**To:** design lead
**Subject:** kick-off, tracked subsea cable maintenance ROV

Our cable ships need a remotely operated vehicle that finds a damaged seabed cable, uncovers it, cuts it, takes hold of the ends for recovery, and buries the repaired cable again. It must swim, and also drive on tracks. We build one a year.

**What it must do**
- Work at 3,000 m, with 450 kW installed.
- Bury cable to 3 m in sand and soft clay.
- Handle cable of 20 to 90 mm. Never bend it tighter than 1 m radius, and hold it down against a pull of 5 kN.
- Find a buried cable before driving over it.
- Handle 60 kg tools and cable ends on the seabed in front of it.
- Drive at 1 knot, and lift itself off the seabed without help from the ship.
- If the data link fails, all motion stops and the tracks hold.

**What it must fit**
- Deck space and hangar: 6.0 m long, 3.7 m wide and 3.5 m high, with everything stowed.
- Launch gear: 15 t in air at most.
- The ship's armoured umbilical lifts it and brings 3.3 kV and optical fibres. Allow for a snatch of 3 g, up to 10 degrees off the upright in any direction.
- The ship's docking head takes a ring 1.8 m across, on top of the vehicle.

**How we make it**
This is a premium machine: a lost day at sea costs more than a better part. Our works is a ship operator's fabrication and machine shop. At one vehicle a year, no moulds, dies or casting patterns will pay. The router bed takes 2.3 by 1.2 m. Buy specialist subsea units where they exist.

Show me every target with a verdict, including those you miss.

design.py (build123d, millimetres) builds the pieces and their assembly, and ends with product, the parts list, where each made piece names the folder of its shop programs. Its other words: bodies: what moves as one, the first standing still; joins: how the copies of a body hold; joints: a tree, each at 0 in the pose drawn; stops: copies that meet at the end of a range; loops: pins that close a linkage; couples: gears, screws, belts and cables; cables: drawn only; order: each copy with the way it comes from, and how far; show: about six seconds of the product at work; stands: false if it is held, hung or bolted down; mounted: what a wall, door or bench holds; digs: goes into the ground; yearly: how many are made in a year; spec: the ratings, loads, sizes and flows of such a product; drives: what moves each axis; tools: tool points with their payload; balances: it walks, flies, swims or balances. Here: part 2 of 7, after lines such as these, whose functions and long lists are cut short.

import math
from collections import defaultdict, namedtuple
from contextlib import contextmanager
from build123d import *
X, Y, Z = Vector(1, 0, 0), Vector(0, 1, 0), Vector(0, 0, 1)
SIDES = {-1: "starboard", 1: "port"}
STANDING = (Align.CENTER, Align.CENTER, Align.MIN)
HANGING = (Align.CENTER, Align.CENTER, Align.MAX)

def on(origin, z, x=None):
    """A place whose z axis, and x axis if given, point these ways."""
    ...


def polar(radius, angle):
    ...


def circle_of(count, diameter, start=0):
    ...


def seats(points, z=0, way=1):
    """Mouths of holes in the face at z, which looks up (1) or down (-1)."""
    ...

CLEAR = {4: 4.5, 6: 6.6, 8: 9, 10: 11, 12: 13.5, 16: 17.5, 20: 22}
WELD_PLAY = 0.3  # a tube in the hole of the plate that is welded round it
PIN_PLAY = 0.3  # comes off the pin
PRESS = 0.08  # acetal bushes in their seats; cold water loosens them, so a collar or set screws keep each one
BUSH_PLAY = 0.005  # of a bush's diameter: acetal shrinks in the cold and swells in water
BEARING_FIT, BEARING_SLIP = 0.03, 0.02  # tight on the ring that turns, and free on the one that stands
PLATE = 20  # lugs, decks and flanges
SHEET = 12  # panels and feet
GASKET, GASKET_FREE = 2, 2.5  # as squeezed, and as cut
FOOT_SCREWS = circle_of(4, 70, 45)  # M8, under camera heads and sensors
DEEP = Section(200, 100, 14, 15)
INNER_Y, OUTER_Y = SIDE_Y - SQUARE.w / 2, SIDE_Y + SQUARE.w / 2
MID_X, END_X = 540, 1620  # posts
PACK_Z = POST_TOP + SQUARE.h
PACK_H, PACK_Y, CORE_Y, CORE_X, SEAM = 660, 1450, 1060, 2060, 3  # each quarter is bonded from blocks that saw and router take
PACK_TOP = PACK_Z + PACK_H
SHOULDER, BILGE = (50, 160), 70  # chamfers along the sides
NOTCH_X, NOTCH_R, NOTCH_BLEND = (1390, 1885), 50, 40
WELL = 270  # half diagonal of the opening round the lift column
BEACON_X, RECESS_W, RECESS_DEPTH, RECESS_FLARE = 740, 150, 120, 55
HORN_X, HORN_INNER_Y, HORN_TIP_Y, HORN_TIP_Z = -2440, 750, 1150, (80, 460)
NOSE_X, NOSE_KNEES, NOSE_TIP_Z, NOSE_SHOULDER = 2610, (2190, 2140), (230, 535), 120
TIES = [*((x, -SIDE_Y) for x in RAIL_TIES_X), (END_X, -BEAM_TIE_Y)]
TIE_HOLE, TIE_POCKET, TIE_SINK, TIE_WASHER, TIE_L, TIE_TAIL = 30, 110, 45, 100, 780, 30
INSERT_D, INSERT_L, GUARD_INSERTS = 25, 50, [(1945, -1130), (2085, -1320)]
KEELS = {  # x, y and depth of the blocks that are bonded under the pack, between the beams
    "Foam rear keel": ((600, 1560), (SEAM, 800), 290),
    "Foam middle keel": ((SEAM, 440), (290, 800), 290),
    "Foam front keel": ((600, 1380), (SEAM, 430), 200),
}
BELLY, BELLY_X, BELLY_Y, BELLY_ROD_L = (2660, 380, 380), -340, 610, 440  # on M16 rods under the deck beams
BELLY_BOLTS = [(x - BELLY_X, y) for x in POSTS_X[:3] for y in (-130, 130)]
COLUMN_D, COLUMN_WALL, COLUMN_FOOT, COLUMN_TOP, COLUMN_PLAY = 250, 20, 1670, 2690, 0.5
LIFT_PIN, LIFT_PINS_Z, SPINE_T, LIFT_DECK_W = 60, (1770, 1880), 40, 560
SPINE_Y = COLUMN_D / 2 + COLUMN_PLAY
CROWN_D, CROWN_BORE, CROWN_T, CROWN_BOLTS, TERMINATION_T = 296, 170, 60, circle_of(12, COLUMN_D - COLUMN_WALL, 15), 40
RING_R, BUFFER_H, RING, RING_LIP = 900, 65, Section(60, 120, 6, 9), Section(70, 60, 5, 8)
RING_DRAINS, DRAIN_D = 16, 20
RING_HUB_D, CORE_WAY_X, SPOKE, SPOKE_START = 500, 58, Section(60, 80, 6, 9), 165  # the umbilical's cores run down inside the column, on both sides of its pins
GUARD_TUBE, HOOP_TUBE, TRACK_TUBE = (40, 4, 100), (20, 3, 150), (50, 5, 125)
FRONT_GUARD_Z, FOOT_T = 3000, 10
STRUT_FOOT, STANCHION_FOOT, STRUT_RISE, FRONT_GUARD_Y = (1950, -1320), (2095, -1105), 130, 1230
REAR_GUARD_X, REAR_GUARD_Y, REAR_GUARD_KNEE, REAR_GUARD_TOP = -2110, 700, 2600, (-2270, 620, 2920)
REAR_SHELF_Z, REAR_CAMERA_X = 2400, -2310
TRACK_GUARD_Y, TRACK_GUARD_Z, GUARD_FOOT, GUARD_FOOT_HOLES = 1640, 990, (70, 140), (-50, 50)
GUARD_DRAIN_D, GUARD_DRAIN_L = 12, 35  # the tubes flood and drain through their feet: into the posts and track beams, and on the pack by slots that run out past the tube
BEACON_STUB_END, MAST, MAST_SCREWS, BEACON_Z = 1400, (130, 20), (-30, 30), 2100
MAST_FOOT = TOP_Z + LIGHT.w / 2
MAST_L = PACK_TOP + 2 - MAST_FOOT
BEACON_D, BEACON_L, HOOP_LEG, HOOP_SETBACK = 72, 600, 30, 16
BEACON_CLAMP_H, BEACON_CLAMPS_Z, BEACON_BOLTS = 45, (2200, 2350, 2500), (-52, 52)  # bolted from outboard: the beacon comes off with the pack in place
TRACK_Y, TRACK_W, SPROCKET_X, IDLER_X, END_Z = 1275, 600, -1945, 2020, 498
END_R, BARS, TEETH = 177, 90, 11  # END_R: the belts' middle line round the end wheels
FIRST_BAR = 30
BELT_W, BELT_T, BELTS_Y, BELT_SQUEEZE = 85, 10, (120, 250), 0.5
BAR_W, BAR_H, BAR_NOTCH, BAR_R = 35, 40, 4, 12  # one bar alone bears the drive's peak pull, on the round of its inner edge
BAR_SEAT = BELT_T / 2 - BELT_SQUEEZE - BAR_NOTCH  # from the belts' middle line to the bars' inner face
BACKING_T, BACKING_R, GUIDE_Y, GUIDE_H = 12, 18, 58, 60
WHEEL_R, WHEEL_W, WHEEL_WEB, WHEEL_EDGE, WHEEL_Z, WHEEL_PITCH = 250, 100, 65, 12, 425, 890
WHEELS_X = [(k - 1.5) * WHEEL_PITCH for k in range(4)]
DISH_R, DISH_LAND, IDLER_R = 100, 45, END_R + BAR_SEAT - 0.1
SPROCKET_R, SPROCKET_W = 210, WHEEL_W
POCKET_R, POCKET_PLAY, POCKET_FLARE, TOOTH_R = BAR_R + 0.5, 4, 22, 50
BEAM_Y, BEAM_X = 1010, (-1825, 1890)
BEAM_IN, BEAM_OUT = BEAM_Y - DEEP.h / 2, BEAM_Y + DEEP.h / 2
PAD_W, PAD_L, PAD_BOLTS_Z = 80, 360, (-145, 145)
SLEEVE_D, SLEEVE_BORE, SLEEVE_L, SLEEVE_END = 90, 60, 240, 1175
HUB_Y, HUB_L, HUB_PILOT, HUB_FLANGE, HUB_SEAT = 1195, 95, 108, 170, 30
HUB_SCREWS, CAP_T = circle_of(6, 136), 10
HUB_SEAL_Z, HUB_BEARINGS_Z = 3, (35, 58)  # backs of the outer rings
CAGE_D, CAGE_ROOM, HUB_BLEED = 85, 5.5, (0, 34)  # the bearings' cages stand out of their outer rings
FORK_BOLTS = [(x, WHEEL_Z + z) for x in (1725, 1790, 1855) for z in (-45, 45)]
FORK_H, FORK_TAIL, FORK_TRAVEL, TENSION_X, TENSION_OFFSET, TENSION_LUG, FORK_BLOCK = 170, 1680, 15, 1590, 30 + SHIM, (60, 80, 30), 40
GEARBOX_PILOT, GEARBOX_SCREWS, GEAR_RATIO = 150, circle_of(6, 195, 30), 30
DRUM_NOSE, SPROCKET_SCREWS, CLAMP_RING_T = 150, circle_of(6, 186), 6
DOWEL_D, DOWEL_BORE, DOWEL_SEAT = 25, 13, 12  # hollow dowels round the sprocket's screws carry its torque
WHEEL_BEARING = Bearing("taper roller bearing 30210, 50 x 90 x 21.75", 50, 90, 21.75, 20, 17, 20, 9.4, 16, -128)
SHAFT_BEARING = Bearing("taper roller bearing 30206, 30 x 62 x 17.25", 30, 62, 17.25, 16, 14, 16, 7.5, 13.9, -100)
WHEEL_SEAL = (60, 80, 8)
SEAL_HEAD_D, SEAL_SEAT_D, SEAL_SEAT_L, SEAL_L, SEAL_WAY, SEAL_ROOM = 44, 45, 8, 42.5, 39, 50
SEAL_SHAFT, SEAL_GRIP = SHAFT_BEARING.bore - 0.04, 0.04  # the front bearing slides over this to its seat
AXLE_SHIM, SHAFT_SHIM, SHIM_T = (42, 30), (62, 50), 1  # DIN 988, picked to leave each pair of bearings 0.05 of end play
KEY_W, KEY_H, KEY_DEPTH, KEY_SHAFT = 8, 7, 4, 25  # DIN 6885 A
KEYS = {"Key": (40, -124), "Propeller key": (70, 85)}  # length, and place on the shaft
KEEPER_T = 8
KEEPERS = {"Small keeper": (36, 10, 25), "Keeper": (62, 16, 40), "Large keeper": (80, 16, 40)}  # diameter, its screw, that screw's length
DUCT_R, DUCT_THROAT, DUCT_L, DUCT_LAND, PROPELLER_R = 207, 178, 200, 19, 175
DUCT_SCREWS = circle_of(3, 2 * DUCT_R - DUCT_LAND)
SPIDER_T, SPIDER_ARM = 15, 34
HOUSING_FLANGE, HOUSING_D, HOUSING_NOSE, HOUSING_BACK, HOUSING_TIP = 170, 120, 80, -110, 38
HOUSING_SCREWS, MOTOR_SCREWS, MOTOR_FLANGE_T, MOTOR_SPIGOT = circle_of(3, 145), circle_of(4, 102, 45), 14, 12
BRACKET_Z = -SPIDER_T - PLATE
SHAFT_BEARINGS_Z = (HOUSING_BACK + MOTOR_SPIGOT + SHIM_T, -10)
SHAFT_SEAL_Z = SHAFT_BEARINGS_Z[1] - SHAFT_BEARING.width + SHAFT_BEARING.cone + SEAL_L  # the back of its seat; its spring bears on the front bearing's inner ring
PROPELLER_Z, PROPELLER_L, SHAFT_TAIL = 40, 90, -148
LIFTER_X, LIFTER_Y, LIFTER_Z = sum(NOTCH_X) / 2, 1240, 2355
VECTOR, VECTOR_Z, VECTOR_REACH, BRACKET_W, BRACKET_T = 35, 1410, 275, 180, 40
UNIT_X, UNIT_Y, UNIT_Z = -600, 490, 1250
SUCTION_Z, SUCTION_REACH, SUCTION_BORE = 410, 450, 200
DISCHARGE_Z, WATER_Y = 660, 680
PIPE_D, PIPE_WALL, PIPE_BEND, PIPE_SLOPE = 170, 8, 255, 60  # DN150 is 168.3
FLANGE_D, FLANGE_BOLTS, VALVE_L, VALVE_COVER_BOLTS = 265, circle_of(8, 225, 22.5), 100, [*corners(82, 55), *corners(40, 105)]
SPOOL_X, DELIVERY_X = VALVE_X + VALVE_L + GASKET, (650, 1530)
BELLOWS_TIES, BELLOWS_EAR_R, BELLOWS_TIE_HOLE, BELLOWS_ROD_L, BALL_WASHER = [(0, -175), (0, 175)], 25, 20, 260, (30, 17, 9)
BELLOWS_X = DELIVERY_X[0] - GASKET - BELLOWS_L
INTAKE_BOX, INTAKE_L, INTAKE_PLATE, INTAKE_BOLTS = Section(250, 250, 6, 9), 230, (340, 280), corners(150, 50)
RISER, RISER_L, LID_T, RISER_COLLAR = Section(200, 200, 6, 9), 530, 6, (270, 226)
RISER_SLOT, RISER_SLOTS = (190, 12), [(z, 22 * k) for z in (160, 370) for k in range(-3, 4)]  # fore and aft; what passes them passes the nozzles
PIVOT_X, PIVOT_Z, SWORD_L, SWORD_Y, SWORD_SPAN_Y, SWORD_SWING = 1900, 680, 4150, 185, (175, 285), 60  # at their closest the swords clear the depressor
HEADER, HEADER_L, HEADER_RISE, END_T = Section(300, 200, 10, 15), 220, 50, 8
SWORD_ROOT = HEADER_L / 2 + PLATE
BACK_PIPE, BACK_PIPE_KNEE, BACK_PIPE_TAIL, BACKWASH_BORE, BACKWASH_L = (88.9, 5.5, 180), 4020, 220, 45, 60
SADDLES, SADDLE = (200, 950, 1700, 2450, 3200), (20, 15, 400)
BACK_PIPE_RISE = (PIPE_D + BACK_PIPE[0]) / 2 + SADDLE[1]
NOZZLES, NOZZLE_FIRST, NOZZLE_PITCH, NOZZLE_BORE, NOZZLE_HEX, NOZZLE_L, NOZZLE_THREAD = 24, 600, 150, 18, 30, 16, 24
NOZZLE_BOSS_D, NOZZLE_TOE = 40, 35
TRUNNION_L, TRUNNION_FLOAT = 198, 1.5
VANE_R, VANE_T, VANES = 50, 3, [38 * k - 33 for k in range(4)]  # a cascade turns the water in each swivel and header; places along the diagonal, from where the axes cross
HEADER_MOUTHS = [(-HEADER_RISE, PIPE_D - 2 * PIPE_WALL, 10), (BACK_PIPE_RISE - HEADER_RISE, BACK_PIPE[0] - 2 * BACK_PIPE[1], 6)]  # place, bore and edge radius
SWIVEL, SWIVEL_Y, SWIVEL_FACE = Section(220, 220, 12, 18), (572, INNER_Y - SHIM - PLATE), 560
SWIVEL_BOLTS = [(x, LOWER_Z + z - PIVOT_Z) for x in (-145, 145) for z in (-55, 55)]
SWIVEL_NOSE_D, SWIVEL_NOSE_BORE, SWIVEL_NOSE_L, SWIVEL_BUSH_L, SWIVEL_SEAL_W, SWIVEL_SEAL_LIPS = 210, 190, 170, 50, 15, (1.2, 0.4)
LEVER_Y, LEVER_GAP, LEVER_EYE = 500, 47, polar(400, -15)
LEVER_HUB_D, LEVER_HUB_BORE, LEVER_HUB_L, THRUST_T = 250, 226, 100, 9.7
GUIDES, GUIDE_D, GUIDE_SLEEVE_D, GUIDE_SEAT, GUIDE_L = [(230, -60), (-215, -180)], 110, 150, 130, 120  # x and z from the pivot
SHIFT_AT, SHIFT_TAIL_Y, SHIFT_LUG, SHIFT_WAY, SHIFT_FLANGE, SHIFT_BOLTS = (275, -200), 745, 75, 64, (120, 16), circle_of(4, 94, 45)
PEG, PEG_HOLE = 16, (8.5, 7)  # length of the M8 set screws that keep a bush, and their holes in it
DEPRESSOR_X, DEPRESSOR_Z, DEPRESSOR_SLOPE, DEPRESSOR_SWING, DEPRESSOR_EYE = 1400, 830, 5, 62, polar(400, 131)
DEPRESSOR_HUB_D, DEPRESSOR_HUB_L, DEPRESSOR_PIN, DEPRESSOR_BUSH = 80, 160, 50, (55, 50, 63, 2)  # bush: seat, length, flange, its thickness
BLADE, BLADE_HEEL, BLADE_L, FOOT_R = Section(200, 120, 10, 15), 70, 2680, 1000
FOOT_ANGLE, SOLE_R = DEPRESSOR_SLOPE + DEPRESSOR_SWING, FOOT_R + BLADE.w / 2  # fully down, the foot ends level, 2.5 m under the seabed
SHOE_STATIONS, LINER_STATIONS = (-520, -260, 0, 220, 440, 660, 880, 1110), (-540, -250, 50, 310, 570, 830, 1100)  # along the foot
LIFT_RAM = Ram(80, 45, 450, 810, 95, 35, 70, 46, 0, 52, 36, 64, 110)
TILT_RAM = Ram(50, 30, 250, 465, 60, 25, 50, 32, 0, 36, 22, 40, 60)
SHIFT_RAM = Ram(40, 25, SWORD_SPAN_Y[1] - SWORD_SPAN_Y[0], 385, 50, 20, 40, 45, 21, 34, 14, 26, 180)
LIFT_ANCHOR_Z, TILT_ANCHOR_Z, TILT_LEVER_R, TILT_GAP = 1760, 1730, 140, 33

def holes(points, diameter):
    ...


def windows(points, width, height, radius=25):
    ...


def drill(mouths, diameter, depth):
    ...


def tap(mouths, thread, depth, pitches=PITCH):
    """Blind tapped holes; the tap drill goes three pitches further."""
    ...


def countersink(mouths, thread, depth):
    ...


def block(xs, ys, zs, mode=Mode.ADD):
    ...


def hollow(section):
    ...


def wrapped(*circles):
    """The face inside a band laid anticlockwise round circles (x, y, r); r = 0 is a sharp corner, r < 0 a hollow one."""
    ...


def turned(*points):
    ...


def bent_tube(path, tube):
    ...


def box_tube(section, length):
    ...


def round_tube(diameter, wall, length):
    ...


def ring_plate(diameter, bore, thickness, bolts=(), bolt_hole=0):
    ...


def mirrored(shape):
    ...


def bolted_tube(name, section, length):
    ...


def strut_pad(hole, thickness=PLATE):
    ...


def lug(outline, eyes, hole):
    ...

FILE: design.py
def make_thruster_bracket():
    """A flat bar along z, mitred to the post's face; the thruster's axis is x."""
    lean = BRACKET_T / 2 * math.tan(math.radians(VECTOR))
    with BuildPart() as part:
        with BuildSketch(Plane.XZ):
            Polygon((-BRACKET_T / 2, -BRACKET_W / 2), (BRACKET_T / 2, -BRACKET_W / 2), (BRACKET_T / 2, VECTOR_REACH + lean), (-BRACKET_T / 2, VECTOR_REACH - lean), align=None)
        extrude(amount=BRACKET_W / 2, both=True)
        drill([on((BRACKET_T / 2, 0, 0), X)], HOUSING_D + 1, BRACKET_T)
        drill([on((BRACKET_T / 2, y, -x), X) for x, y in HOUSING_SCREWS], 10, BRACKET_T)
    return part.part


# Guards and beacon masts

REAR_GUARD = [(REAR_GUARD_X, -REAR_GUARD_Y, PACK_Z), (REAR_GUARD_X, -REAR_GUARD_Y, REAR_GUARD_KNEE), (REAR_GUARD_TOP[0], -REAR_GUARD_TOP[1], REAR_GUARD_TOP[2])]
REAR_GUARD += [(x, -y, z) for x, y, z in REAR_GUARD[::-1]]
FRONT_GUARD = [(*STRUT_FOOT, PACK_TOP + FOOT_T), (*STRUT_FOOT, PACK_TOP + STRUT_RISE), (STANCHION_FOOT[0], -FRONT_GUARD_Y, FRONT_GUARD_Z)]
FRONT_GUARD += [(x, -y, z) for x, y, z in FRONT_GUARD[::-1]]
STANCHION_H, STANCHION_NOTCH = FRONT_GUARD_Z - PACK_TOP - FOOT_T, GUARD_TUBE[0] + 0.1
BEACON_HOOP = [(x * HOOP_TUBE[2], 0, z) for x, z in ((-1, 0), (-1, HOOP_LEG + HOOP_TUBE[2]), (1, HOOP_LEG + HOOP_TUBE[2]), (1, 0))]
TRACK_GUARD = [(MID_X, -OUTER_Y - SHEET, TRACK_GUARD_Z), (MID_X, -TRACK_GUARD_Y, TRACK_GUARD_Z), (WHEEL_PITCH, -TRACK_GUARD_Y, WHEEL_Z), (WHEEL_PITCH, -BEAM_OUT - SHEET, WHEEL_Z)]


def make_rear_guard():
    return bent_tube(REAR_GUARD, GUARD_TUBE)


def make_rear_shelf():
    """Its origin lies between the legs of the rear guard."""
    camera = REAR_CAMERA_X - REAR_GUARD_X
    with BuildPart() as part:
        with BuildSketch():
            add(wrapped((0, -REAR_GUARD_Y, 40), (0, REAR_GUARD_Y, 40), (-100, 160, -60), (camera, 0, 60), (-100, -160, -60)))
            holes([(0, side * REAR_GUARD_Y) for side in SIDES], GUARD_TUBE[0] + WELD_PLAY)
            holes([(camera + x, y) for x, y in FOOT_SCREWS], CLEAR[8])
        extrude(amount=SHEET)
    return part.part


def make_front_guard():
    return bent_tube(FRONT_GUARD, GUARD_TUBE)


def make_stanchion():
    """Its top is notched to the guard."""
    with BuildPart() as part:
        add(round_tube(*GUARD_TUBE[:2], STANCHION_H - GUARD_TUBE[0] / 4))
        drill([on((0, GUARD_TUBE[0] / 2, STANCHION_H), Y)], STANCHION_NOTCH, GUARD_TUBE[0])
    return part.part


def make_guard_plate():
    """Drawn in the vehicle's x and y, for the starboard nose; turned over, it serves to port."""
    with BuildPart() as part:
        with BuildSketch():
            add(wrapped(*((x, y, 38) for x, y in (STRUT_FOOT, GUARD_INSERTS[1], STANCHION_FOOT, GUARD_INSERTS[0]))))
            holes(GUARD_INSERTS, CLEAR[12])
            for foot, other in ((STRUT_FOOT, STANCHION_FOOT), (STANCHION_FOOT, STRUT_FOOT)):
                inward = (Vector(other) - Vector(foot)).normalized() * GUARD_DRAIN_L
                SlotCenterPoint(Vector(foot) + inward / 2, foot, GUARD_DRAIN_D, mode=Mode.SUBTRACT)
        extrude(amount=FOOT_T)
    return part.part


def make_foam_insert():
    r = INSERT_D / 2 - 0.1
    with BuildPart() as part:
        turned((0, -INSERT_L), (r, -INSERT_L, 1), (r, 0, 0.5), (0, 0))
        tap([Location()], 12, 28)
    return part.part


def make_track_guard():
    return bent_tube(TRACK_GUARD, TRACK_TUBE)


def make_track_guard_mirrored():
    return mirrored(make_track_guard())


def make_guard_foot():
    with BuildPart() as part:
        with BuildSketch():
            RectangleRounded(*GUARD_FOOT, 15)
            holes([(0, y) for y in GUARD_FOOT_HOLES], CLEAR[10])
            holes([(0, 0)], GUARD_DRAIN_D)
        extrude(amount=SHEET)
    return part.part


def make_beacon_mast():
    with BuildPart() as part:
        Box(*MAST, MAST_L, align=STANDING)
        drill([on((x, MAST[1] / 2, z - MAST_FOOT), Y) for x in BEACON_BOLTS for z in BEACON_CLAMPS_Z], 10, MAST[1])
        tap(seats([(x, 0) for x in MAST_SCREWS], MAST_L), 8, 22)
    return part.part


def make_hoop_base():
    with BuildPart() as part:
        with BuildSketch():
            RectangleRounded(2 * HOOP_TUBE[2] + 44, 56, 12)
            holes([(x, HOOP_SETBACK) for x in MAST_SCREWS], CLEAR[8])
            holes([(way * HOOP_TUBE[2], 0) for way in (-1, 1)], 8)  # the hoop floods and drains
        extrude(amount=LID_T)
    return part.part


def make_beacon_hoop():
    return bent_tube(BEACON_HOOP, HOOP_TUBE)


# Buoyancy pack: drawn in the vehicle's x and y for the starboard side, standing on z = 0

HORN_SECTION = [(-CORE_X, 0), (-CORE_X, PACK_H), (HORN_X, HORN_TIP_Z[1]), (HORN_X, HORN_TIP_Z[0])]
NOSE_SECTION = [(NOTCH_X[1], 0), (NOSE_KNEES[0], 0), (NOSE_X, NOSE_TIP_Z[0]), (NOSE_X, NOSE_TIP_Z[1]), (NOSE_KNEES[1], PACK_H), (NOTCH_X[1], PACK_H)]


def facet(point, along, across):
    """A plane that looks out of the foam."""
    return Plane(origin=point, x_dir=along, z_dir=Vector(along).cross(Vector(across)))


SIDE_FACETS = [facet((0, -PACK_Y, PACK_H - SHOULDER[1]), X, (0, *SHOULDER)), facet((0, -PACK_Y, BILGE), X, (0, -1, 1))]
HORN_FACET = facet((-CORE_X, -PACK_Y, 0), (-CORE_X - HORN_X, HORN_TIP_Y - PACK_Y, 0), Z)
NOSE_FACETS = [
    *SIDE_FACETS,
    facet((NOSE_KNEES[1], SHOULDER[0] - PACK_Y, PACK_H), (NOSE_X - NOSE_KNEES[1], 0, NOSE_TIP_Z[1] - PACK_H), (0, SHOULDER[0], NOSE_SHOULDER)),
    facet((NOSE_KNEES[0], -PACK_Y, BILGE), (NOSE_X - NOSE_KNEES[0], 0, NOSE_TIP_Z[0]), (0, -1, 1)),
]
WELL_FACET = facet((WELL, 0, 0), (-1, -1, 0), Z)


def make_foam_core():
    with BuildPart() as part:
        block((SEAM, CORE_X), (-CORE_Y, -SEAM), (0, PACK_H))
        split(bisect_by=WELL_FACET, keep=Keep.BOTTOM)
        with BuildSketch(), Locations((LIFTER_X, -CORE_Y - NOTCH_R)):
            RectangleRounded(NOTCH_X[1] - NOTCH_X[0], 4 * NOTCH_R, NOTCH_R)
        extrude(amount=PACK_H, mode=Mode.SUBTRACT)
        drill(seats(TIES, PACK_H), TIE_HOLE, PACK_H)
        drill(seats(TIES, PACK_H), TIE_POCKET, TIE_SINK)
    return part.part


def make_foam_core_mirrored():
    return mirrored(make_foam_core())


def side_block(start, end, notch):
    """notch: the x at which it ends at a thruster, and is rounded."""
    with BuildPart() as part:
        block((start, end), (-PACK_Y, -CORE_Y), (0, PACK_H))
        fillet(part.edges().filter_by(Axis.Z).sort_by_distance((notch, -PACK_Y, 0))[0], NOTCH_BLEND)
        for plane in SIDE_FACETS:
            split(bisect_by=plane, keep=Keep.BOTTOM)
    return part.part


def make_foam_side():
    return side_block(-NOTCH_X[0], -SEAM, -NOTCH_X[0])


def make_foam_side_mirrored():
    return mirrored(make_foam_side())


def make_foam_corner():
    return side_block(-CORE_X, -NOTCH_X[1], -NOTCH_X[1])


def make_foam_corner_mirrored():
    return mirrored(make_foam_corner())


def make_foam_beacon_side():
    half = [(RECESS_W / 2 + RECESS_FLARE, 0), (RECESS_W / 2, RECESS_FLARE), (RECESS_W / 2, RECESS_DEPTH)]
    with BuildPart() as part:
        add(side_block(SEAM, NOTCH_X[0], NOTCH_X[0]))
        with BuildSketch(), Locations((BEACON_X, -PACK_Y)):
            Polygon(*half, *((-x, y) for x, y in half[::-1]), align=None)
        extrude(amount=PACK_H, dir=Z, mode=Mode.SUBTRACT)
    return part.part


def make_foam_beacon_side_mirrored():
    return mirrored(make_foam_beacon_side())


def make_foam_horn():
    with BuildPart() as part:
        with BuildSketch(Plane.XZ.offset(HORN_INNER_Y)):
            Polygon(*HORN_SECTION, align=None)
        extrude(amount=PACK_Y - HORN_INNER_Y, dir=-Y)
        for plane in (HORN_FACET, *SIDE_FACETS):
            split(bisect_by=plane, keep=Keep.BOTTOM)
    return part.part


def make_foam_horn_mirrored():
    return mirrored(make_foam_horn())


def make_foam_nose():
    with BuildPart() as part:
        with BuildSketch(Plane.XZ.offset(CORE_Y)):
            Polygon(*NOSE_SECTION, align=None)
        extrude(amount=PACK_Y - CORE_Y, dir=-Y)
        fillet(part.edges().filter_by(Axis.Z).sort_by_distance((NOTCH_X[1], -PACK_Y, 0))[0], NOTCH_BLEND)
        for plane in NOSE_FACETS:
            split(bisect_by=plane, keep=Keep.BOTTOM)
        drill(seats(GUARD_INSERTS, PACK_H), INSERT_D, INSERT_L)
    return part.part


def make_foam_nose_mirrored():
    return mirrored(make_foam_nose())


def keel(name):
    (x0, x1), (y0, y1), depth = KEELS[name]
    with BuildPart() as part:
        Box(x1 - x0, y1 - y0, depth, align=HANGING)
    return part.part


def make_foam_rear_keel():
    return keel("Foam rear keel")


def make_foam_middle_keel():
    return keel("Foam middle keel")


def make_foam_front_keel():
    return keel("Foam front keel")


def make_foam_belly():
    with BuildPart() as part:
        Box(*BELLY, align=HANGING)
        drill(seats(BELLY_BOLTS), TIE_HOLE, BELLY[2])
    return part.part


def make_tie_washer():
    return ring_plate(TIE_WASHER, 21, KEEPER_T)


# Lift point and docking ring


def make_lift_column():
    with BuildPart() as part:
        add(round_tube(COLUMN_D, COLUMN_WALL, COLUMN_TOP - COLUMN_FOOT))
        drill([on((COLUMN_D / 2, 0, z - COLUMN_FOOT), X) for z in LIFT_PINS_Z], LIFT_PIN, COLUMN_D)
    return part.part


def make_column_flange():
    with BuildPart() as part:
        turned((CROWN_BORE / 2, 0, 1), (CROWN_D / 2, 0, 1), (CROWN_D / 2, CROWN_T, 1), (CROWN_BORE / 2, CROWN_T, 1))
        tap(seats(CROWN_BOLTS, CROWN_T), 20, 36)
    return part.part


def make_ring_hub():
    return ring_plate(RING_HUB_D, CROWN_BORE, PLATE, CROWN_BOLTS, CLEAR[20])


def make_ring_spoke():
    return box_tube(SPOKE, round(math.sqrt((RING_R - RING.w) ** 2 - SPOKE.h**2 / 4) - SPOKE_START, 1))


def hoop(section, radius):
    with BuildPart() as part:
        with BuildSketch(Plane.XZ), Locations((radius, section.h / 2)):
            hollow(section)
        revolve(axis=Axis.Z)
    return part.part


def make_docking_ring():
    with BuildPart() as part:
        add(hoop(RING, RING_R - RING.w / 2))
        drill([on((x, y, RING.h / 2), (x, y, 0)) for x, y in circle_of(RING_DRAINS, 2 * RING_R + 2, 180 / RING_DRAINS)], DRAIN_D, RING.w / 2)
    return part.part


def make_ring_lip():
    with BuildPart() as part:
        add(hoop(RING_LIP, RING_R - RING.w / 2))
        drill(seats(circle_of(4, 2 * RING_R - RING.w, 45), RING_LIP.h), 12, RING_LIP.h / 2)  # floods and drains
    return part.part


# Tracks

SAG = END_Z - END_R - BAR_SEAT - BAR_H
HALF_RUN = (IDLER_X - SPROCKET_X) / 2
SAG_R = (HALF_RUN**2 + SAG**2) / (2 * SAG) + END_R
SAG_ANGLE = math.asin(HALF_RUN / (SAG_R - END_R))
TRACK_ARCS = [  # after the straight upper run: centre x and z, radius, and the angles from upright at which each arc starts and ends
    (IDLER_X, END_Z, END_R, 0, math.pi - SAG_ANGLE),
    (IDLER_X - HALF_RUN, END_Z - END_R - SAG + SAG_R, SAG_R, math.pi - SAG_ANGLE, math.pi + SAG_ANGLE),
    (SPROCKET_X, END_Z, END_R, math.pi + SAG_ANGLE, math.tau),
]
BELT_L = 2 * HALF_RUN + sum(r * (end - start) for _, _, r, start, end in TRACK_ARCS)


def along_track(distance):
    """The place on the belts' middle line so far from the top of the sprocket; its z points out of the loop."""
    if distance <= 2 * HALF_RUN:
        return Location((SPROCKET_X + distance, 0, END_Z + END_R))
    distance -= 2 * HALF_RUN
    for x, z, r, start, end in TRACK_ARCS:
        if distance <= r * (end - start):
            return Pos(x, 0, z) * Rot(0, math.degrees(start + distance / r), 0) * Pos(0, 0, r)
        distance -= r * (end - start)


BAR_PLACES = [along_track(FIRST_BAR + k * BELT_L / BARS) for k in range(BARS)]


def make_track_beam():
    """y points outboard."""
    with BuildPart() as part:
        add(bolted_tube("Track beam", DEEP, BEAM_X[1] - BEAM_X[0]))
        drill([on((0, DEEP.h / 2, x - BEAM_X[0]), Y) for x in WHEELS_X], SLEEVE_D, DEEP.h)
        drill([on((z, DEEP.h / 2, way * WHEEL_PITCH - BEAM_X[0]), Y) for way in (-1, 1) for z in GUARD_FOOT_HOLES], 10, DEEP.wall)
        drill([on((0, DEEP.h / 2, way * WHEEL_PITCH - BEAM_X[0]), Y) for way in (-1, 1)], GUARD_DRAIN_D, DEEP.wall)
    return part.part


def make_track_pad():
    thickness = BEAM_IN - OUTER_Y
    with BuildPart() as part:
        Box(thickness, PAD_W, PAD_L)
        drill([on((thickness / 2, 0, z), X) for z in PAD_BOLTS_Z], 20, thickness)
    return part.part


def make_axle_sleeve():
    return plain_sleeve(SLEEVE_D - WELD_PLAY, SLEEVE_BORE, SLEEVE_L)


def make_idler_sleeve():
    return make_axle_sleeve()


def drive_cheek(screw_hole):
    front, low, high = -END_X - PAD_W - SPROCKET_X, WHEEL_Z - END_Z - 65, WHEEL_Z - END_Z + 65
    with BuildPart() as part:
        with BuildSketch():
            add(wrapped((0, 0, 130), (130, low, 10), (front - 10, low, 10), (front - 10, high, 10)))
            Circle(GEARBOX_PILOT / 2, mode=Mode.SUBTRACT)
            holes(GEARBOX_SCREWS, screw_hole)
        extrude(amount=PLATE)
    return part.part


def make_drive_plate():
    return drive_cheek(CLEAR[12])


def make_drive_cheek():
    return drive_cheek(25)  # the gearbox's screws and their key pass through


def make_idler_fork():
    tail, low, high = FORK_TAIL - IDLER_X + 15, WHEEL_Z - END_Z - FORK_H / 2 + 15, WHEEL_Z - END_Z + FORK_H / 2 - 15
    with BuildPart() as part:
        with BuildSketch():
            add(wrapped((0, 0, 85), (tail, high, 15), (tail, low, 15), (-130, low, 15)))
            Circle(SLEEVE_D / 2, mode=Mode.SUBTRACT)
            with Locations(*((x - IDLER_X, z - END_Z) for x, z in FORK_BOLTS)):
                SlotCenterToCenter(2 * FORK_TRAVEL, CLEAR[20], mode=Mode.SUBTRACT)
        extrude(amount=PLATE)
    return part.part


def make_fork_block():
    """The tension screw bears on it, far enough from the beam for a socket."""
    with BuildPart() as part:
        Box(PLATE, FORK_BLOCK, FORK_BLOCK, align=STANDING)
    return part.part


def make_tension_lug():
    """Its face x = 0 is welded to the beam."""
    with BuildPart() as part:
        Box(*TENSION_LUG, align=(Align.MIN, Align.CENTER, Align.MIN))
        drill(seats([(TENSION_OFFSET, 0)], TENSION_LUG[2]), 20, TENSION_LUG[2])
    return part.part


AXLE_COLLAR = SLEEVE_END - HUB_Y
AXLE_TIP = HUB_BEARINGS_Z[1] + WHEEL_BEARING.width


def make_stub_axle():
    """z is that of the hub."""
    tail, shank, shoulder = AXLE_COLLAR - SLEEVE_L + 0.25, (SLEEVE_BORE - PIN_PLAY) / 2, HUB_BEARINGS_Z[0] - WHEEL_BEARING.width
    seal, seat, tip = WHEEL_SEAL[0] / 2, (WHEEL_BEARING.bore - BEARING_SLIP) / 2, AXLE_TIP - SHIM_T
    with BuildPart() as part:
        turned((0, tail), (shank, tail, 1), (shank, AXLE_COLLAR), (39, AXLE_COLLAR, 0.5), (39, -5, 0.5), (seal, -5), (seal, shoulder, 1), (seat, shoulder), (seat, tip, 1), (0, tip))
        tap([Location((0, 0, tip)), on((0, 0, tail), -Z)], 16, 36)
    return part.part


def make_wheel_hub():
    seal, seat, pilot, flange = WHEEL_SEAL[1] / 2, (WHEEL_BEARING.od - BEARING_FIT) / 2, HUB_PILOT / 2 - 0.1, HUB_FLANGE / 2
    step, back = HUB_BEARINGS_Z[0] - WHEEL_BEARING.cup, HUB_SEAT - PLATE
    with BuildPart() as part:
        turned((33, 0), (50, 0, 1), (50, back), (flange, back, 1), (flange, HUB_SEAT, 0.5), (pilot, HUB_SEAT), (pilot, HUB_L, 1),
               (seat, HUB_L, 1), (seat, step), (CAGE_D / 2, step), (CAGE_D / 2, step - CAGE_ROOM), (seal, step - CAGE_ROOM, 0.5), (seal, HUB_SEAL_Z), (33, HUB_SEAL_Z))
        drill(seats(HUB_SCREWS, HUB_SEAT), 12, PLATE)
    return part.part


def make_bearing_spacer():
    outer, inner, length = WHEEL_BEARING.od / 2 - 0.1, 38, HUB_BEARINGS_Z[1] - HUB_BEARINGS_Z[0]
    with BuildPart() as part:
        turned((inner, 0, 0.5), (outer, 0, 0.5), (outer, length, 0.5), (inner, length, 0.5))
    return part.part


CAP_GROOVE = (WHEEL_BEARING.od / 2 - 2.3, -11, -7)  # radius and ends, for a cord of 3
CAP_ROOF = (7, 19)


def make_hub_cap():
    """It lies on the wheel at z = 0; its spigot bears on the outer bearing."""
    spigot, foot, rim = WHEEL_BEARING.od / 2 - 0.05, HUB_BEARINGS_Z[1] + WHEEL_BEARING.cup - HUB_L, HUB_FLANGE / 2 - 3
    groove, low, high = CAP_GROOVE
    with BuildPart() as part:
        turned((0, CAP_ROOF[0]), (39, CAP_ROOF[0]), (39, foot + CAGE_ROOM), (CAGE_D / 2, foot + CAGE_ROOM), (CAGE_D / 2, foot), (spigot, foot, 0.5),
               (spigot, low), (groove, low), (groove, high), (spigot, high), (spigot, 0), (rim, 0, 0.5), (rim, CAP_T, 1), (52, CAP_T), (43, CAP_ROOF[1]), (0, CAP_ROOF[1]))
        for point, thread in (((0, 0), 16), (HUB_BLEED, 8)):  # oil goes in at the middle until it leaves, free of air, by the bleed hole at the top
            drill(seats([point], CAP_ROOF[1]), thread, CAP_ROOF[1] - CAP_ROOF[0])
        drill(seats(HUB_SCREWS, CAP_T), CLEAR[12], CAP_T)
    return part.part


def dished_wheel(radius):
    with BuildPart() as part:
        turned((HUB_PILOT / 2, 0), (radius, 0, -WHEEL_EDGE), (radius, WHEEL_W, -WHEEL_EDGE), (radius - DISH_LAND, WHEEL_W), (DISH_R, WHEEL_WEB, -20), (HUB_PILOT / 2, WHEEL_WEB))
        drill(seats(HUB_SCREWS, WHEEL_WEB), CLEAR[12], WHEEL_WEB)
    return part.part


def make_road_wheel():
    return dished_wheel(WHEEL_R)


def make_idler():
    return dished_wheel(IDLER_R)


def sprocket_pocket():
    """The gap between two teeth, about the x axis; a crossbar lies on its floor."""
    seat = Vector(END_R + BAR_SEAT - 0.3 + POCKET_R, BAR_W / 2 - BAR_R + POCKET_PLAY)
    crown = seat + Vector(polar(POCKET_R + TOOTH_R, 90 + POCKET_FLARE)) + Vector(polar(4, POCKET_FLARE))
    mouth = crown + Vector(polar(TOOTH_R, POCKET_FLARE - 60)) + Vector(polar(10, POCKET_FLARE + 30))
    half = [(mouth.X, mouth.Y, 0), (crown.X, crown.Y, -TOOTH_R), (seat.X, seat.Y, POCKET_R)]
    return wrapped(*half, *((x, -y, r) for x, y, r in half[::-1]))


def make_sprocket():
    with BuildPart() as part:
        with BuildSketch():
            Circle(SPROCKET_R)
            with PolarLocations(0, TEETH):
                add(sprocket_pocket(), mode=Mode.SUBTRACT)
            Circle(DRUM_NOSE / 2, mode=Mode.SUBTRACT)
            holes(SPROCKET_SCREWS, DOWEL_D)
        extrude(amount=SPROCKET_W)
    return part.part


def make_sprocket_dowel():
    """The screw clamps it between ring and drum, so its preload doesn't pass through the acetal."""
    outer, bore, length = DOWEL_D / 2 - 0.02, DOWEL_BORE / 2, DOWEL_SEAT + SPROCKET_W
    with BuildPart() as part:
        turned((bore, 0), (outer, 0, 1), (outer, length, 1), (bore, length))
    return part.part


def make_sprocket_ring():
    return ring_plate(220, DRUM_NOSE + 2, CLAMP_RING_T, SPROCKET_SCREWS, CLEAR[12])


def make_crossbar():
    with BuildPart() as part:
        Box(BAR_W, TRACK_W, BAR_H, align=STANDING)
        fillet(part.edges().filter_by(Axis.Y).group_by(Axis.Z)[0], BAR_R)
        with Locations(*((0, way * y) for way in (-1, 1) for y in BELTS_Y)):
            Box(BAR_W, BELT_W, BAR_NOTCH, align=STANDING, mode=Mode.SUBTRACT)  # the belts lie in these notches
        countersink(seats([(0, way * y) for way in (-1, 1) for y in BELTS_Y], BAR_H), 8, BAR_H)
    return part.part


def make_backing_plate():
    """It lies on two belts at z = 0; x runs from the track's middle, and the bent end guides the wheels."""
    outer = BACKING_R + BACKING_T
    with BuildPart() as part:
        with BuildSketch(Plane.XZ):
            add(wrapped((TRACK_W / 2, 0, 0), (TRACK_W / 2, BACKING_T, 0), (GUIDE_Y + outer, outer, -BACKING_R), (GUIDE_Y + BACKING_T, GUIDE_H, 0), (GUIDE_Y, GUIDE_H, 0), (GUIDE_Y + outer, outer, outer)))
        extrude(amount=BAR_W / 2, both=True)
        drill(seats([(x, 0) for x in BELTS_Y], BACKING_T), 8, BACKING_T)
    return part.part

def keeper(name):
    diameter, thread, _ = KEEPERS[name]
    return ring_plate(diameter, CLEAR[thread], KEEPER_T)


def make_small_keeper():
    return keeper("Small keeper")


def make_keeper():
    return keeper("Keeper")


def make_large_keeper():
    return keeper("Large keeper")


PINS = {  # diameter, grip and keeper
    "Lift pin": (LIFT_PIN, 2 * (SPINE_Y + SPINE_T), "Large keeper"),
    "Depressor pin": (DEPRESSOR_PIN, DEPRESSOR_HUB_L + 2 * (DEPRESSOR_BUSH[3] + 0.5 + PLATE), "Large keeper"),
    "Lift ram pin": (LIFT_RAM.pin, LEVER_GAP + 2 * PLATE, "Keeper"),
    "Tilt ram pin": (TILT_RAM.pin, TILT_GAP + 2 * PLATE, "Small keeper"),
    "Shift ram pin": (SHIFT_RAM.pin, SHIFT_RAM.width, "Small keeper"),
}


def headed_pin(name):
    """The head bears at z = 0, and the keeper is screwed to the far end."""
    diameter, grip, held_by = PINS[name]
    _, thread, screw_length = KEEPERS[held_by]
    r, head = (diameter - PIN_PLAY) / 2, diameter / 2 + 4
    with BuildPart() as part:
        turned((0, -grip), (r, -grip, 1), (r, 0), (head, 0), (head, 6, 1), (0, 6))
        tap([on((0, 0, -grip), -Z)], thread, screw_length - KEEPER_T + 2)
    return part.part


def make_lift_pin():
    return headed_pin("Lift pin")


def make_depressor_pin():
    return headed_pin("Depressor pin")


def make_lift_ram_pin():
    return headed_pin("Lift ram pin")


def make_tilt_ram_pin():
    return headed_pin("Tilt ram pin")


def make_shift_ram_pin():
    return headed_pin("Shift ram pin")


# Thrusters


def make_duct():
    with BuildPart() as part:
        turned((DUCT_R - DUCT_LAND, 0), (DUCT_R, 0, 1), (DUCT_R, DUCT_L, -5), (DUCT_THROAT + 14, DUCT_L, -5), (DUCT_THROAT, 135, -100), (DUCT_THROAT, 35, -100))
        tap(seats(DUCT_SCREWS, 0, -1), 8, 28)
    return part.part


def make_spider():
    with BuildPart() as part:
        with BuildSketch():
            Circle(HOUSING_FLANGE / 2)
            with PolarLocations(0, len(DUCT_SCREWS)):
                add(wrapped((0, 0, SPIDER_ARM * 0.75), (DUCT_R - SPIDER_ARM / 2 + 5, 0, SPIDER_ARM / 2)))
            Circle(HOUSING_NOSE / 2 + 0.2, mode=Mode.SUBTRACT)
            holes(HOUSING_SCREWS, CLEAR[10])
            holes(DUCT_SCREWS, CLEAR[8])
        extrude(amount=SPIDER_T)
    return part.part


def make_thruster_housing():
    seat, seal, front = (SHAFT_BEARING.od + BEARING_SLIP) / 2, SEAL_SEAT_D / 2, SHAFT_BEARINGS_Z[1]
    body, flange, nose, mouth = HOUSING_D / 2, HOUSING_FLANGE / 2 - 1, HOUSING_NOSE / 2, SHAFT_SEAL_Z - SEAL_SEAT_L
    with BuildPart() as part:
        turned((seat, HOUSING_BACK, 1), (body, HOUSING_BACK, 1), (body, BRACKET_Z), (flange, BRACKET_Z, 0.5), (flange, -SPIDER_T, 0.5), (nose, -SPIDER_T), (nose, HOUSING_TIP, 6),
               (SEAL_WAY / 2, HOUSING_TIP), (SEAL_WAY / 2, SHAFT_SEAL_Z), (seal, SHAFT_SEAL_Z), (seal, mouth), (SEAL_ROOM / 2, mouth - 7), (SEAL_ROOM / 2, front), (seat, front))
        drill(seats(HOUSING_SCREWS, -SPIDER_T), CLEAR[10], PLATE)
        tap(seats(MOTOR_SCREWS, HOUSING_BACK, -1), 8, 20)
    return part.part


def make_thruster_shaft():
    end, seat, tip = KEY_SHAFT / 2 - 0.02, (SHAFT_BEARING.bore + BEARING_FIT) / 2, PROPELLER_Z + PROPELLER_L - 1
    rear, front, step = SHAFT_BEARINGS_Z[0] + SHAFT_BEARING.width, SHAFT_BEARINGS_Z[1] - SHAFT_BEARING.width, SHAFT_BEARINGS_Z[0] - 2
    with BuildPart() as part:
        turned((0, SHAFT_TAIL), (end, SHAFT_TAIL, 1), (end, step), (seat, step, 0.5), (seat, rear), (19, rear), (19, front), (seat, front),
               (seat, front + SHAFT_BEARING.cone - 1), (SEAL_SHAFT / 2, front + SHAFT_BEARING.cone), (SEAL_SHAFT / 2, PROPELLER_Z, 1), (end, PROPELLER_Z), (end, tip, 1), (0, tip))
        for length, z in KEYS.values():
            with BuildSketch(Plane.YZ.offset(KEY_SHAFT / 2 - KEY_DEPTH)), Locations((0, z)):
                SlotOverall(length, KEY_W, rotation=90)
            extrude(amount=KEY_H, mode=Mode.SUBTRACT)
        tap([Location((0, 0, tip))], 10, 20)
    return part.part


# Jet water

DELIVERY_RUN = (UNIT_Z - PIVOT_Z) / math.tan(math.radians(PIPE_SLOPE)) / 2
DELIVERY = [(DELIVERY_X[0] + 5, 0, UNIT_Z), (sum(DELIVERY_X) / 2 - DELIVERY_RUN, 0, UNIT_Z), (sum(DELIVERY_X) / 2 + DELIVERY_RUN, 0, PIVOT_Z), (DELIVERY_X[1] - 5, 0, PIVOT_Z)]


def make_pipe_flange():
    return ring_plate(FLANGE_D, PIPE_D + WELD_PLAY, PLATE, FLANGE_BOLTS, CLEAR[16])


def make_bellows_flange():
    """A pipe flange with two ears for the tie rods."""
    with BuildPart() as part:
        with BuildSketch():
            for ear in BELLOWS_TIES:
                add(wrapped((0, 0, FLANGE_D / 2), (*ear, BELLOWS_EAR_R)))
            Circle((PIPE_D + WELD_PLAY) / 2, mode=Mode.SUBTRACT)
            holes(FLANGE_BOLTS, CLEAR[16])
            holes(BELLOWS_TIES, BELLOWS_TIE_HOLE)
        extrude(amount=PLATE)
    return part.part


def make_flange_gasket():
    return ring_plate(FLANGE_D - 4, PIPE_D - 2 * PIPE_WALL, GASKET_FREE, FLANGE_BOLTS, CLEAR[16])


def make_spool():
    return round_tube(PIPE_D, PIPE_WALL, BELLOWS_X - GASKET - SPOOL_X - 10)


def make_delivery_pipe():
    return bent_tube(DELIVERY, (PIPE_D, PIPE_WALL, PIPE_BEND))


def make_intake_flange():
    with BuildPart() as part:
        with BuildSketch():
            RectangleRounded(*INTAKE_PLATE, 20)
            Circle(SUCTION_BORE / 2, mode=Mode.SUBTRACT)
            holes(INTAKE_BOLTS, CLEAR[12])
        extrude(amount=SHEET)
    return part.part


def make_intake_box():
    with BuildPart() as part:
        add(box_tube(INTAKE_BOX, INTAKE_L))
        drill([on((INTAKE_BOX.w / 2, 0, INTAKE_L / 2), X)], RISER.w - 2 * RISER.wall - 2, INTAKE_BOX.wall)
    return part.part


def square_lid(section, thickness):
    with BuildPart() as part:
        with BuildSketch():
            RectangleRounded(section.w, section.h, section.r)
        extrude(amount=thickness)
    return part.part


def make_intake_lid():
    return square_lid(INTAKE_BOX, LID_T)


def make_intake_riser():
    with BuildPart() as part:
        add(box_tube(RISER, RISER_L))
        with BuildSketch(Plane.YZ), Locations(*((y, z) for z, y in RISER_SLOTS)):
            SlotOverall(*RISER_SLOT, rotation=90)
        extrude(amount=RISER.w, both=True, mode=Mode.SUBTRACT)
    return part.part


def make_riser_collar():
    with BuildPart() as part:
        with BuildSketch():
            RectangleRounded(*RISER_COLLAR, 15)
            windows([(0, 0)], RISER.w + WELD_PLAY, RISER.h + WELD_PLAY, RISER.r)
        extrude(amount=SHEET)
    return part.part


def make_intake_screen():
    with BuildPart() as part:
        add(square_lid(RISER, LID_T))
        with BuildSketch(), GridLocations(0, 22, 1, 8):
            SlotOverall(170, 14)
        extrude(amount=LID_T, mode=Mode.SUBTRACT)
    return part.part


# Jet tool

NOZZLE_ROWS = [Rot(0, 0, way * NOZZLE_TOE / 2) for way in (-1, 1)]
NOZZLE_SEATS = [NOZZLE_ROWS[k % 2] * on((-PIPE_D / 2, 0, NOZZLE_FIRST + k * NOZZLE_PITCH - SWORD_ROOT), -X) for k in range(NOZZLES)]
BACK_PIPE_PATH = [(-SWORD_ROOT, 0, BACK_PIPE_RISE), (-BACK_PIPE_KNEE, 0, BACK_PIPE_RISE),  # its end looks aft when the sword is down
                  (-BACK_PIPE_KNEE - polar(BACK_PIPE_TAIL, SWORD_SWING)[0], 0, BACK_PIPE_RISE + polar(BACK_PIPE_TAIL, SWORD_SWING)[1])]
WIPER_GROOVE = (PIPE_D / 2 + 4.5, SWIVEL_BUSH_L - 12, SWIVEL_BUSH_L - 6)  # radius and ends
SWIVEL_BUSH_Z = SWIVEL_NOSE_L - SWIVEL_BUSH_L
SWIVEL_PEGS_Z, GUIDE_PEGS_Z = SWIVEL_BUSH_L - 25, (20, GUIDE_L - 20)  # along the bush


def swivel_pegs(diameter, bush_z=0):
    return [on((x, y, bush_z + SWIVEL_PEGS_Z), (x, y, 0)) for x, y in circle_of(3, diameter)]


def guide_pegs(diameter):
    return [on((diameter / 2, 0, z), X) for z in GUIDE_PEGS_Z]


def make_swivel_pad():
    return strut_pad(16)


def make_swivel_flange():
    with BuildPart() as part:
        with BuildSketch():
            add(wrapped((-110, -110, 20), (110, -110, 20), (155, 40, 20), (155, 180, 20), (-155, 180, 20), (-155, 40, 20)))
            holes(SWIVEL_BOLTS, 20)
        extrude(amount=PLATE)
    return part.part


def make_swivel_box():
    with BuildPart() as part:
        add(box_tube(SWIVEL, SWIVEL_Y[1] - SWIVEL_Y[0]))
        drill([on((SWIVEL.w / 2, 0, WATER_Y - SWIVEL_Y[0]), X)], PIPE_D - 2 * PIPE_WALL, SWIVEL.wall)
    return part.part


def make_swivel_inlet():
    return round_tube(PIPE_D, PIPE_WALL, PIVOT_X - SWIVEL.w / 2 - DELIVERY_X[1] - GASKET - 5)


def make_swivel_plate():
    with BuildPart() as part:
        add(square_lid(SWIVEL, SHEET))
        drill([Location((0, 0, SHEET))], PIPE_D + 8, SHEET)
    return part.part


def make_swivel_nose():
    """z runs inboard from the swivel plate."""
    outer, seat, step = round(SWIVEL_NOSE_D * (1 - BUSH_PLAY)) / 2, SWIVEL_NOSE_BORE / 2, SWIVEL_BUSH_Z - SWIVEL_SEAL_W - 1
    with BuildPart() as part:
        turned((seat - 5, 0), (outer, 0, 3), (outer, SWIVEL_NOSE_L, 1), (seat, SWIVEL_NOSE_L, 1), (seat, step), (seat - 5, step))
        drill(swivel_pegs(2 * outer, SWIVEL_BUSH_Z), 8, outer - seat + 1)
    return part.part


def running(diameter):
    return round(diameter * (1 + BUSH_PLAY) - 0.01, 1)


def make_swivel_bush():
    outer, inner = (SWIVEL_NOSE_BORE + PRESS) / 2, (PIPE_D + TRUNNION_FLOAT) / 2
    groove, low, high = WIPER_GROOVE
    with BuildPart() as part:
        turned((inner, 0, 1), (outer, 0, 0.5), (outer, SWIVEL_BUSH_L, 1), (inner, SWIVEL_BUSH_L, 0.5), (inner, high), (groove, high), (groove, low), (inner, low))
        drill(swivel_pegs(2 * outer), PEG_HOLE[0], outer - inner + 1)
    return part.part


def plain_sleeve(diameter, bore, length):
    with BuildPart() as part:
        turned((bore / 2, 0, 1), (diameter / 2, 0, 1), (diameter / 2, length, 1), (bore / 2, length, 1))
    return part.part


def collared_bush(seat, bore, length, collar, thickness):
    """The collar stands on z = 0."""
    with BuildPart() as part:
        turned((bore / 2, -length, 1), ((seat + PRESS) / 2, -length, 1), ((seat + PRESS) / 2, 0), (collar / 2, 0), (collar / 2, thickness, 0.5), (bore / 2, thickness, 3.5))
    return part.part


def make_lever_hub():
    return plain_sleeve(LEVER_HUB_D - WELD_PLAY, LEVER_HUB_BORE, LEVER_HUB_L)


def make_lever_bush():
    return collared_bush(LEVER_HUB_BORE, SWIVEL_NOSE_D, LEVER_HUB_L, LEVER_HUB_D - 6, THRUST_T)


def lever(guide_hole, screws=()):
    """Drawn in x and z from the pivot."""
    with BuildPart() as part:
        with BuildSketch():
            add(wrapped((0, 0, LEVER_HUB_D / 2 + 25), (*GUIDES[1], 85), (*SHIFT_AT, 72), (*LEVER_EYE, 45), (*GUIDES[0], 115)))
            Circle(LEVER_HUB_D / 2, mode=Mode.SUBTRACT)
            holes(GUIDES, guide_hole)
            holes([LEVER_EYE], LIFT_RAM.pin)
            holes([SHIFT_AT], SHIFT_WAY)
            if screws:
                holes([(SHIFT_AT[0] + x, SHIFT_AT[1] + z) for x, z in screws], 10)
        extrude(amount=PLATE)
    return part.part


def make_inner_lever():
    return lever(GUIDE_D + PIN_PLAY)


def make_outer_lever():
    return lever(CLEAR[20], SHIFT_BOLTS)


def make_shift_lug():
    foot = PLATE / 2 - SHIFT_LUG
    return lug([(0, 0, 22), (-28, foot, 0), (28, foot, 0)], [(0, 0)], SHIFT_RAM.pin)


def make_guide_bar():
    half = LEVER_Y + LEVER_GAP / 2
    with BuildPart() as part:
        Cylinder(GUIDE_D / 2, 2 * half)
        tap([Location((0, 0, half)), on((0, 0, -half), -Z)], 20, 42)
    return part.part


def make_guide_sleeve():
    with BuildPart() as part:
        add(plain_sleeve(GUIDE_SLEEVE_D - WELD_PLAY, GUIDE_SEAT, GUIDE_L))
        drill(guide_pegs(GUIDE_SLEEVE_D - WELD_PLAY), 8, (GUIDE_SLEEVE_D - GUIDE_SEAT) / 2 + 1)
    return part.part


def make_guide_bush():
    with BuildPart() as part:
        add(plain_sleeve(GUIDE_SEAT + PRESS, running(GUIDE_D), GUIDE_L))
        drill(guide_pegs(GUIDE_SEAT + PRESS), *PEG_HOLE)
    return part.part


def make_sword_header():
    """x points up and y outboard."""
    with BuildPart() as part:
        add(box_tube(HEADER, HEADER_L))
        drill([on((-HEADER_RISE, HEADER.h / 2, HEADER_L / 2), Y)], PIPE_D - 2 * PIPE_WALL, HEADER.wall)
    return part.part


def make_header_front():
    return square_lid(HEADER, PLATE)


def make_header_back():
    """The water enters both pipes over rounded edges."""
    with BuildPart() as part:
        add(square_lid(HEADER, PLATE))
        for x, bore, radius in HEADER_MOUTHS:
            drill([Location((x, 0, PLATE))], bore, PLATE)
            fillet(part.edges(Select.LAST).filter_by(GeomType.CIRCLE).sort_by(Axis.Z)[0], radius)
    return part.part


def turning_vane(height):
    """The water meets it along x at the origin, and leaves it along z."""
    with BuildPart() as part:
        with BuildSketch(Plane.XZ):
            with Locations((0, VANE_R)):
                Circle(VANE_R)
                Circle(VANE_R - VANE_T, mode=Mode.SUBTRACT)
            Rectangle(VANE_R, VANE_R, align=Align.MIN, mode=Mode.INTERSECT)
        extrude(amount=(height - WELD_PLAY) / 2, both=True)
    return part.part


def make_swivel_vane():
    return turning_vane(SWIVEL.h - 2 * SWIVEL.wall)


def make_header_vane():
    return turning_vane(HEADER.w - 2 * HEADER.wall)


def make_trunnion():
    """Its outside is turned smooth for the seal. Its free end tapers at 15 degrees: outside for the seal, inside for the water."""
    outer, bore, lead = PIPE_D / 2, PIPE_D / 2 - PIPE_WALL, 10
    taper = lead * math.tan(math.radians(15))
    with BuildPart() as part:
        turned((bore, 0), (outer, 0, 1), (outer, TRUNNION_L - lead), (outer - taper, TRUNNION_L), (bore + taper, TRUNNION_L), (bore, TRUNNION_L - lead))
    return part.part


def make_sword_arm():
    """Drawn in x and z from the pivot: it cradles the header, and carries a sleeve on each guide bar."""
    top, low, rim = HEADER_RISE + HEADER.w / 2, HEADER_RISE - HEADER.w / 2, GUIDE_SLEEVE_D / 2 + PLATE
    cradle = [(SWORD_ROOT + 20, top, 0), (SWORD_ROOT, top, 0), (SWORD_ROOT, low, 0), (-SWORD_ROOT, low, 0), (-SWORD_ROOT, -PIPE_D / 2, 0)]
    return lug([*cradle, (*GUIDES[1], rim), (*SHIFT_AT, 50), (*GUIDES[0], rim)], GUIDES, GUIDE_SLEEVE_D)


def make_sword_pipe():
    """x points up."""
    with BuildPart() as part:
        add(round_tube(PIPE_D, PIPE_WALL, SWORD_L - SWORD_ROOT - END_T))
        drill(NOZZLE_SEATS, NOZZLE_BOSS_D, 2 * PIPE_WALL)
    return part.part


def make_nozzle_boss():
    with BuildPart() as part:
        Cylinder((NOZZLE_BOSS_D - WELD_PLAY) / 2, NOZZLE_THREAD, align=HANGING)
        drill([Location()], 24, NOZZLE_THREAD)
    return part.part


def make_sword_tip():
    return ring_plate(PIPE_D, 0, END_T)


def make_back_pipe():
    return bent_tube(BACK_PIPE_PATH, BACK_PIPE)


def make_backwash_nozzle():
    outer, mouth, bore = 44, BACK_PIPE[0] / 2 - BACK_PIPE[1], BACKWASH_BORE / 2
    with BuildPart() as part:
        turned((mouth, 0), (outer, 0), (outer, 15), (bore + 6, BACKWASH_L), (bore, BACKWASH_L), (bore, BACKWASH_L - 10))
    return part.part


def make_pipe_saddle():
    """It lies along both pipes, and is welded to them on each side."""
    with BuildPart() as part:
        Box(*SADDLE, align=STANDING)
    return part.part


def make_nozzle():
    with BuildPart() as part:
        with BuildSketch():
            RegularPolygon(NOZZLE_HEX / 2, 6, major_radius=False)
        extrude(amount=NOZZLE_L)
        turned((0, -NOZZLE_THREAD), (12, -NOZZLE_THREAD, 1), (12, -3), (10.8, -3), (10.8, 0), (0, 0))
        drill([Location((0, 0, NOZZLE_L))], NOZZLE_BORE, NOZZLE_L + NOZZLE_THREAD)
    return part.part


# Depressor: drawn in x and y from its pivot, the arm along -x and its foot curving up


def on_foot(station, radius):
    """A place so far along the arm's middle line from where the foot starts, and so far from the foot's centre; its z points out of the sole."""
    if station <= 0:
        return on((-BLADE_L - station, FOOT_R - radius, 0), -Y, X)
    return Pos(-BLADE_L, FOOT_R, 0) * Rot(0, 0, -math.degrees(station / FOOT_R)) * on((0, -radius, 0), -Y, X)


FOOT_L = FOOT_R * math.radians(FOOT_ANGLE)
SHOE_SCREWS = [tuple(on_foot(station, SOLE_R - 45).position)[:2] for station in SHOE_STATIONS]


def liner_seats(radius):
    return [on_foot(station, radius) * Pos(0, 30 * (-1) ** k, 0) for k, station in enumerate(LINER_STATIONS)]


def foot_edges(radius, start, end):
    """A straight and an arc along the foot."""
    spots = [on_foot(station, radius).position for station in (start, 0, end / 2, end)]
    return [Edge.make_line(*spots[:2]), Edge.make_three_point_arc(*spots[1:])]


def make_depressor_blade():
    """It floods by its open ends. Behind the swords it leads the cable 2.5 m down, and from there the cable sinks in the slurry."""
    with BuildPart() as part:
        with BuildSketch(Plane(origin=(BLADE_HEEL, 0, 0), x_dir=Y, z_dir=-X)):
            hollow(BLADE)
        sweep(path=Wire(foot_edges(FOOT_R, -BLADE_L - BLADE_HEEL, FOOT_L)))
        drill([Location((0, 0, BLADE.h / 2))], DEPRESSOR_HUB_D, BLADE.h)
        drill(seats(SHOE_SCREWS, BLADE.h / 2), 10, BLADE.h)
        drill(liner_seats(SOLE_R + 1), 8, BLADE.wall + 2)
    return part.part


def make_depressor_lever():
    top = BLADE.w / 2
    return lug([(2 * DEPRESSOR_EYE[0], top, 0), (BLADE_HEEL - 30, top, 0), (*DEPRESSOR_EYE, 45)], [DEPRESSOR_EYE], LIFT_RAM.pin)
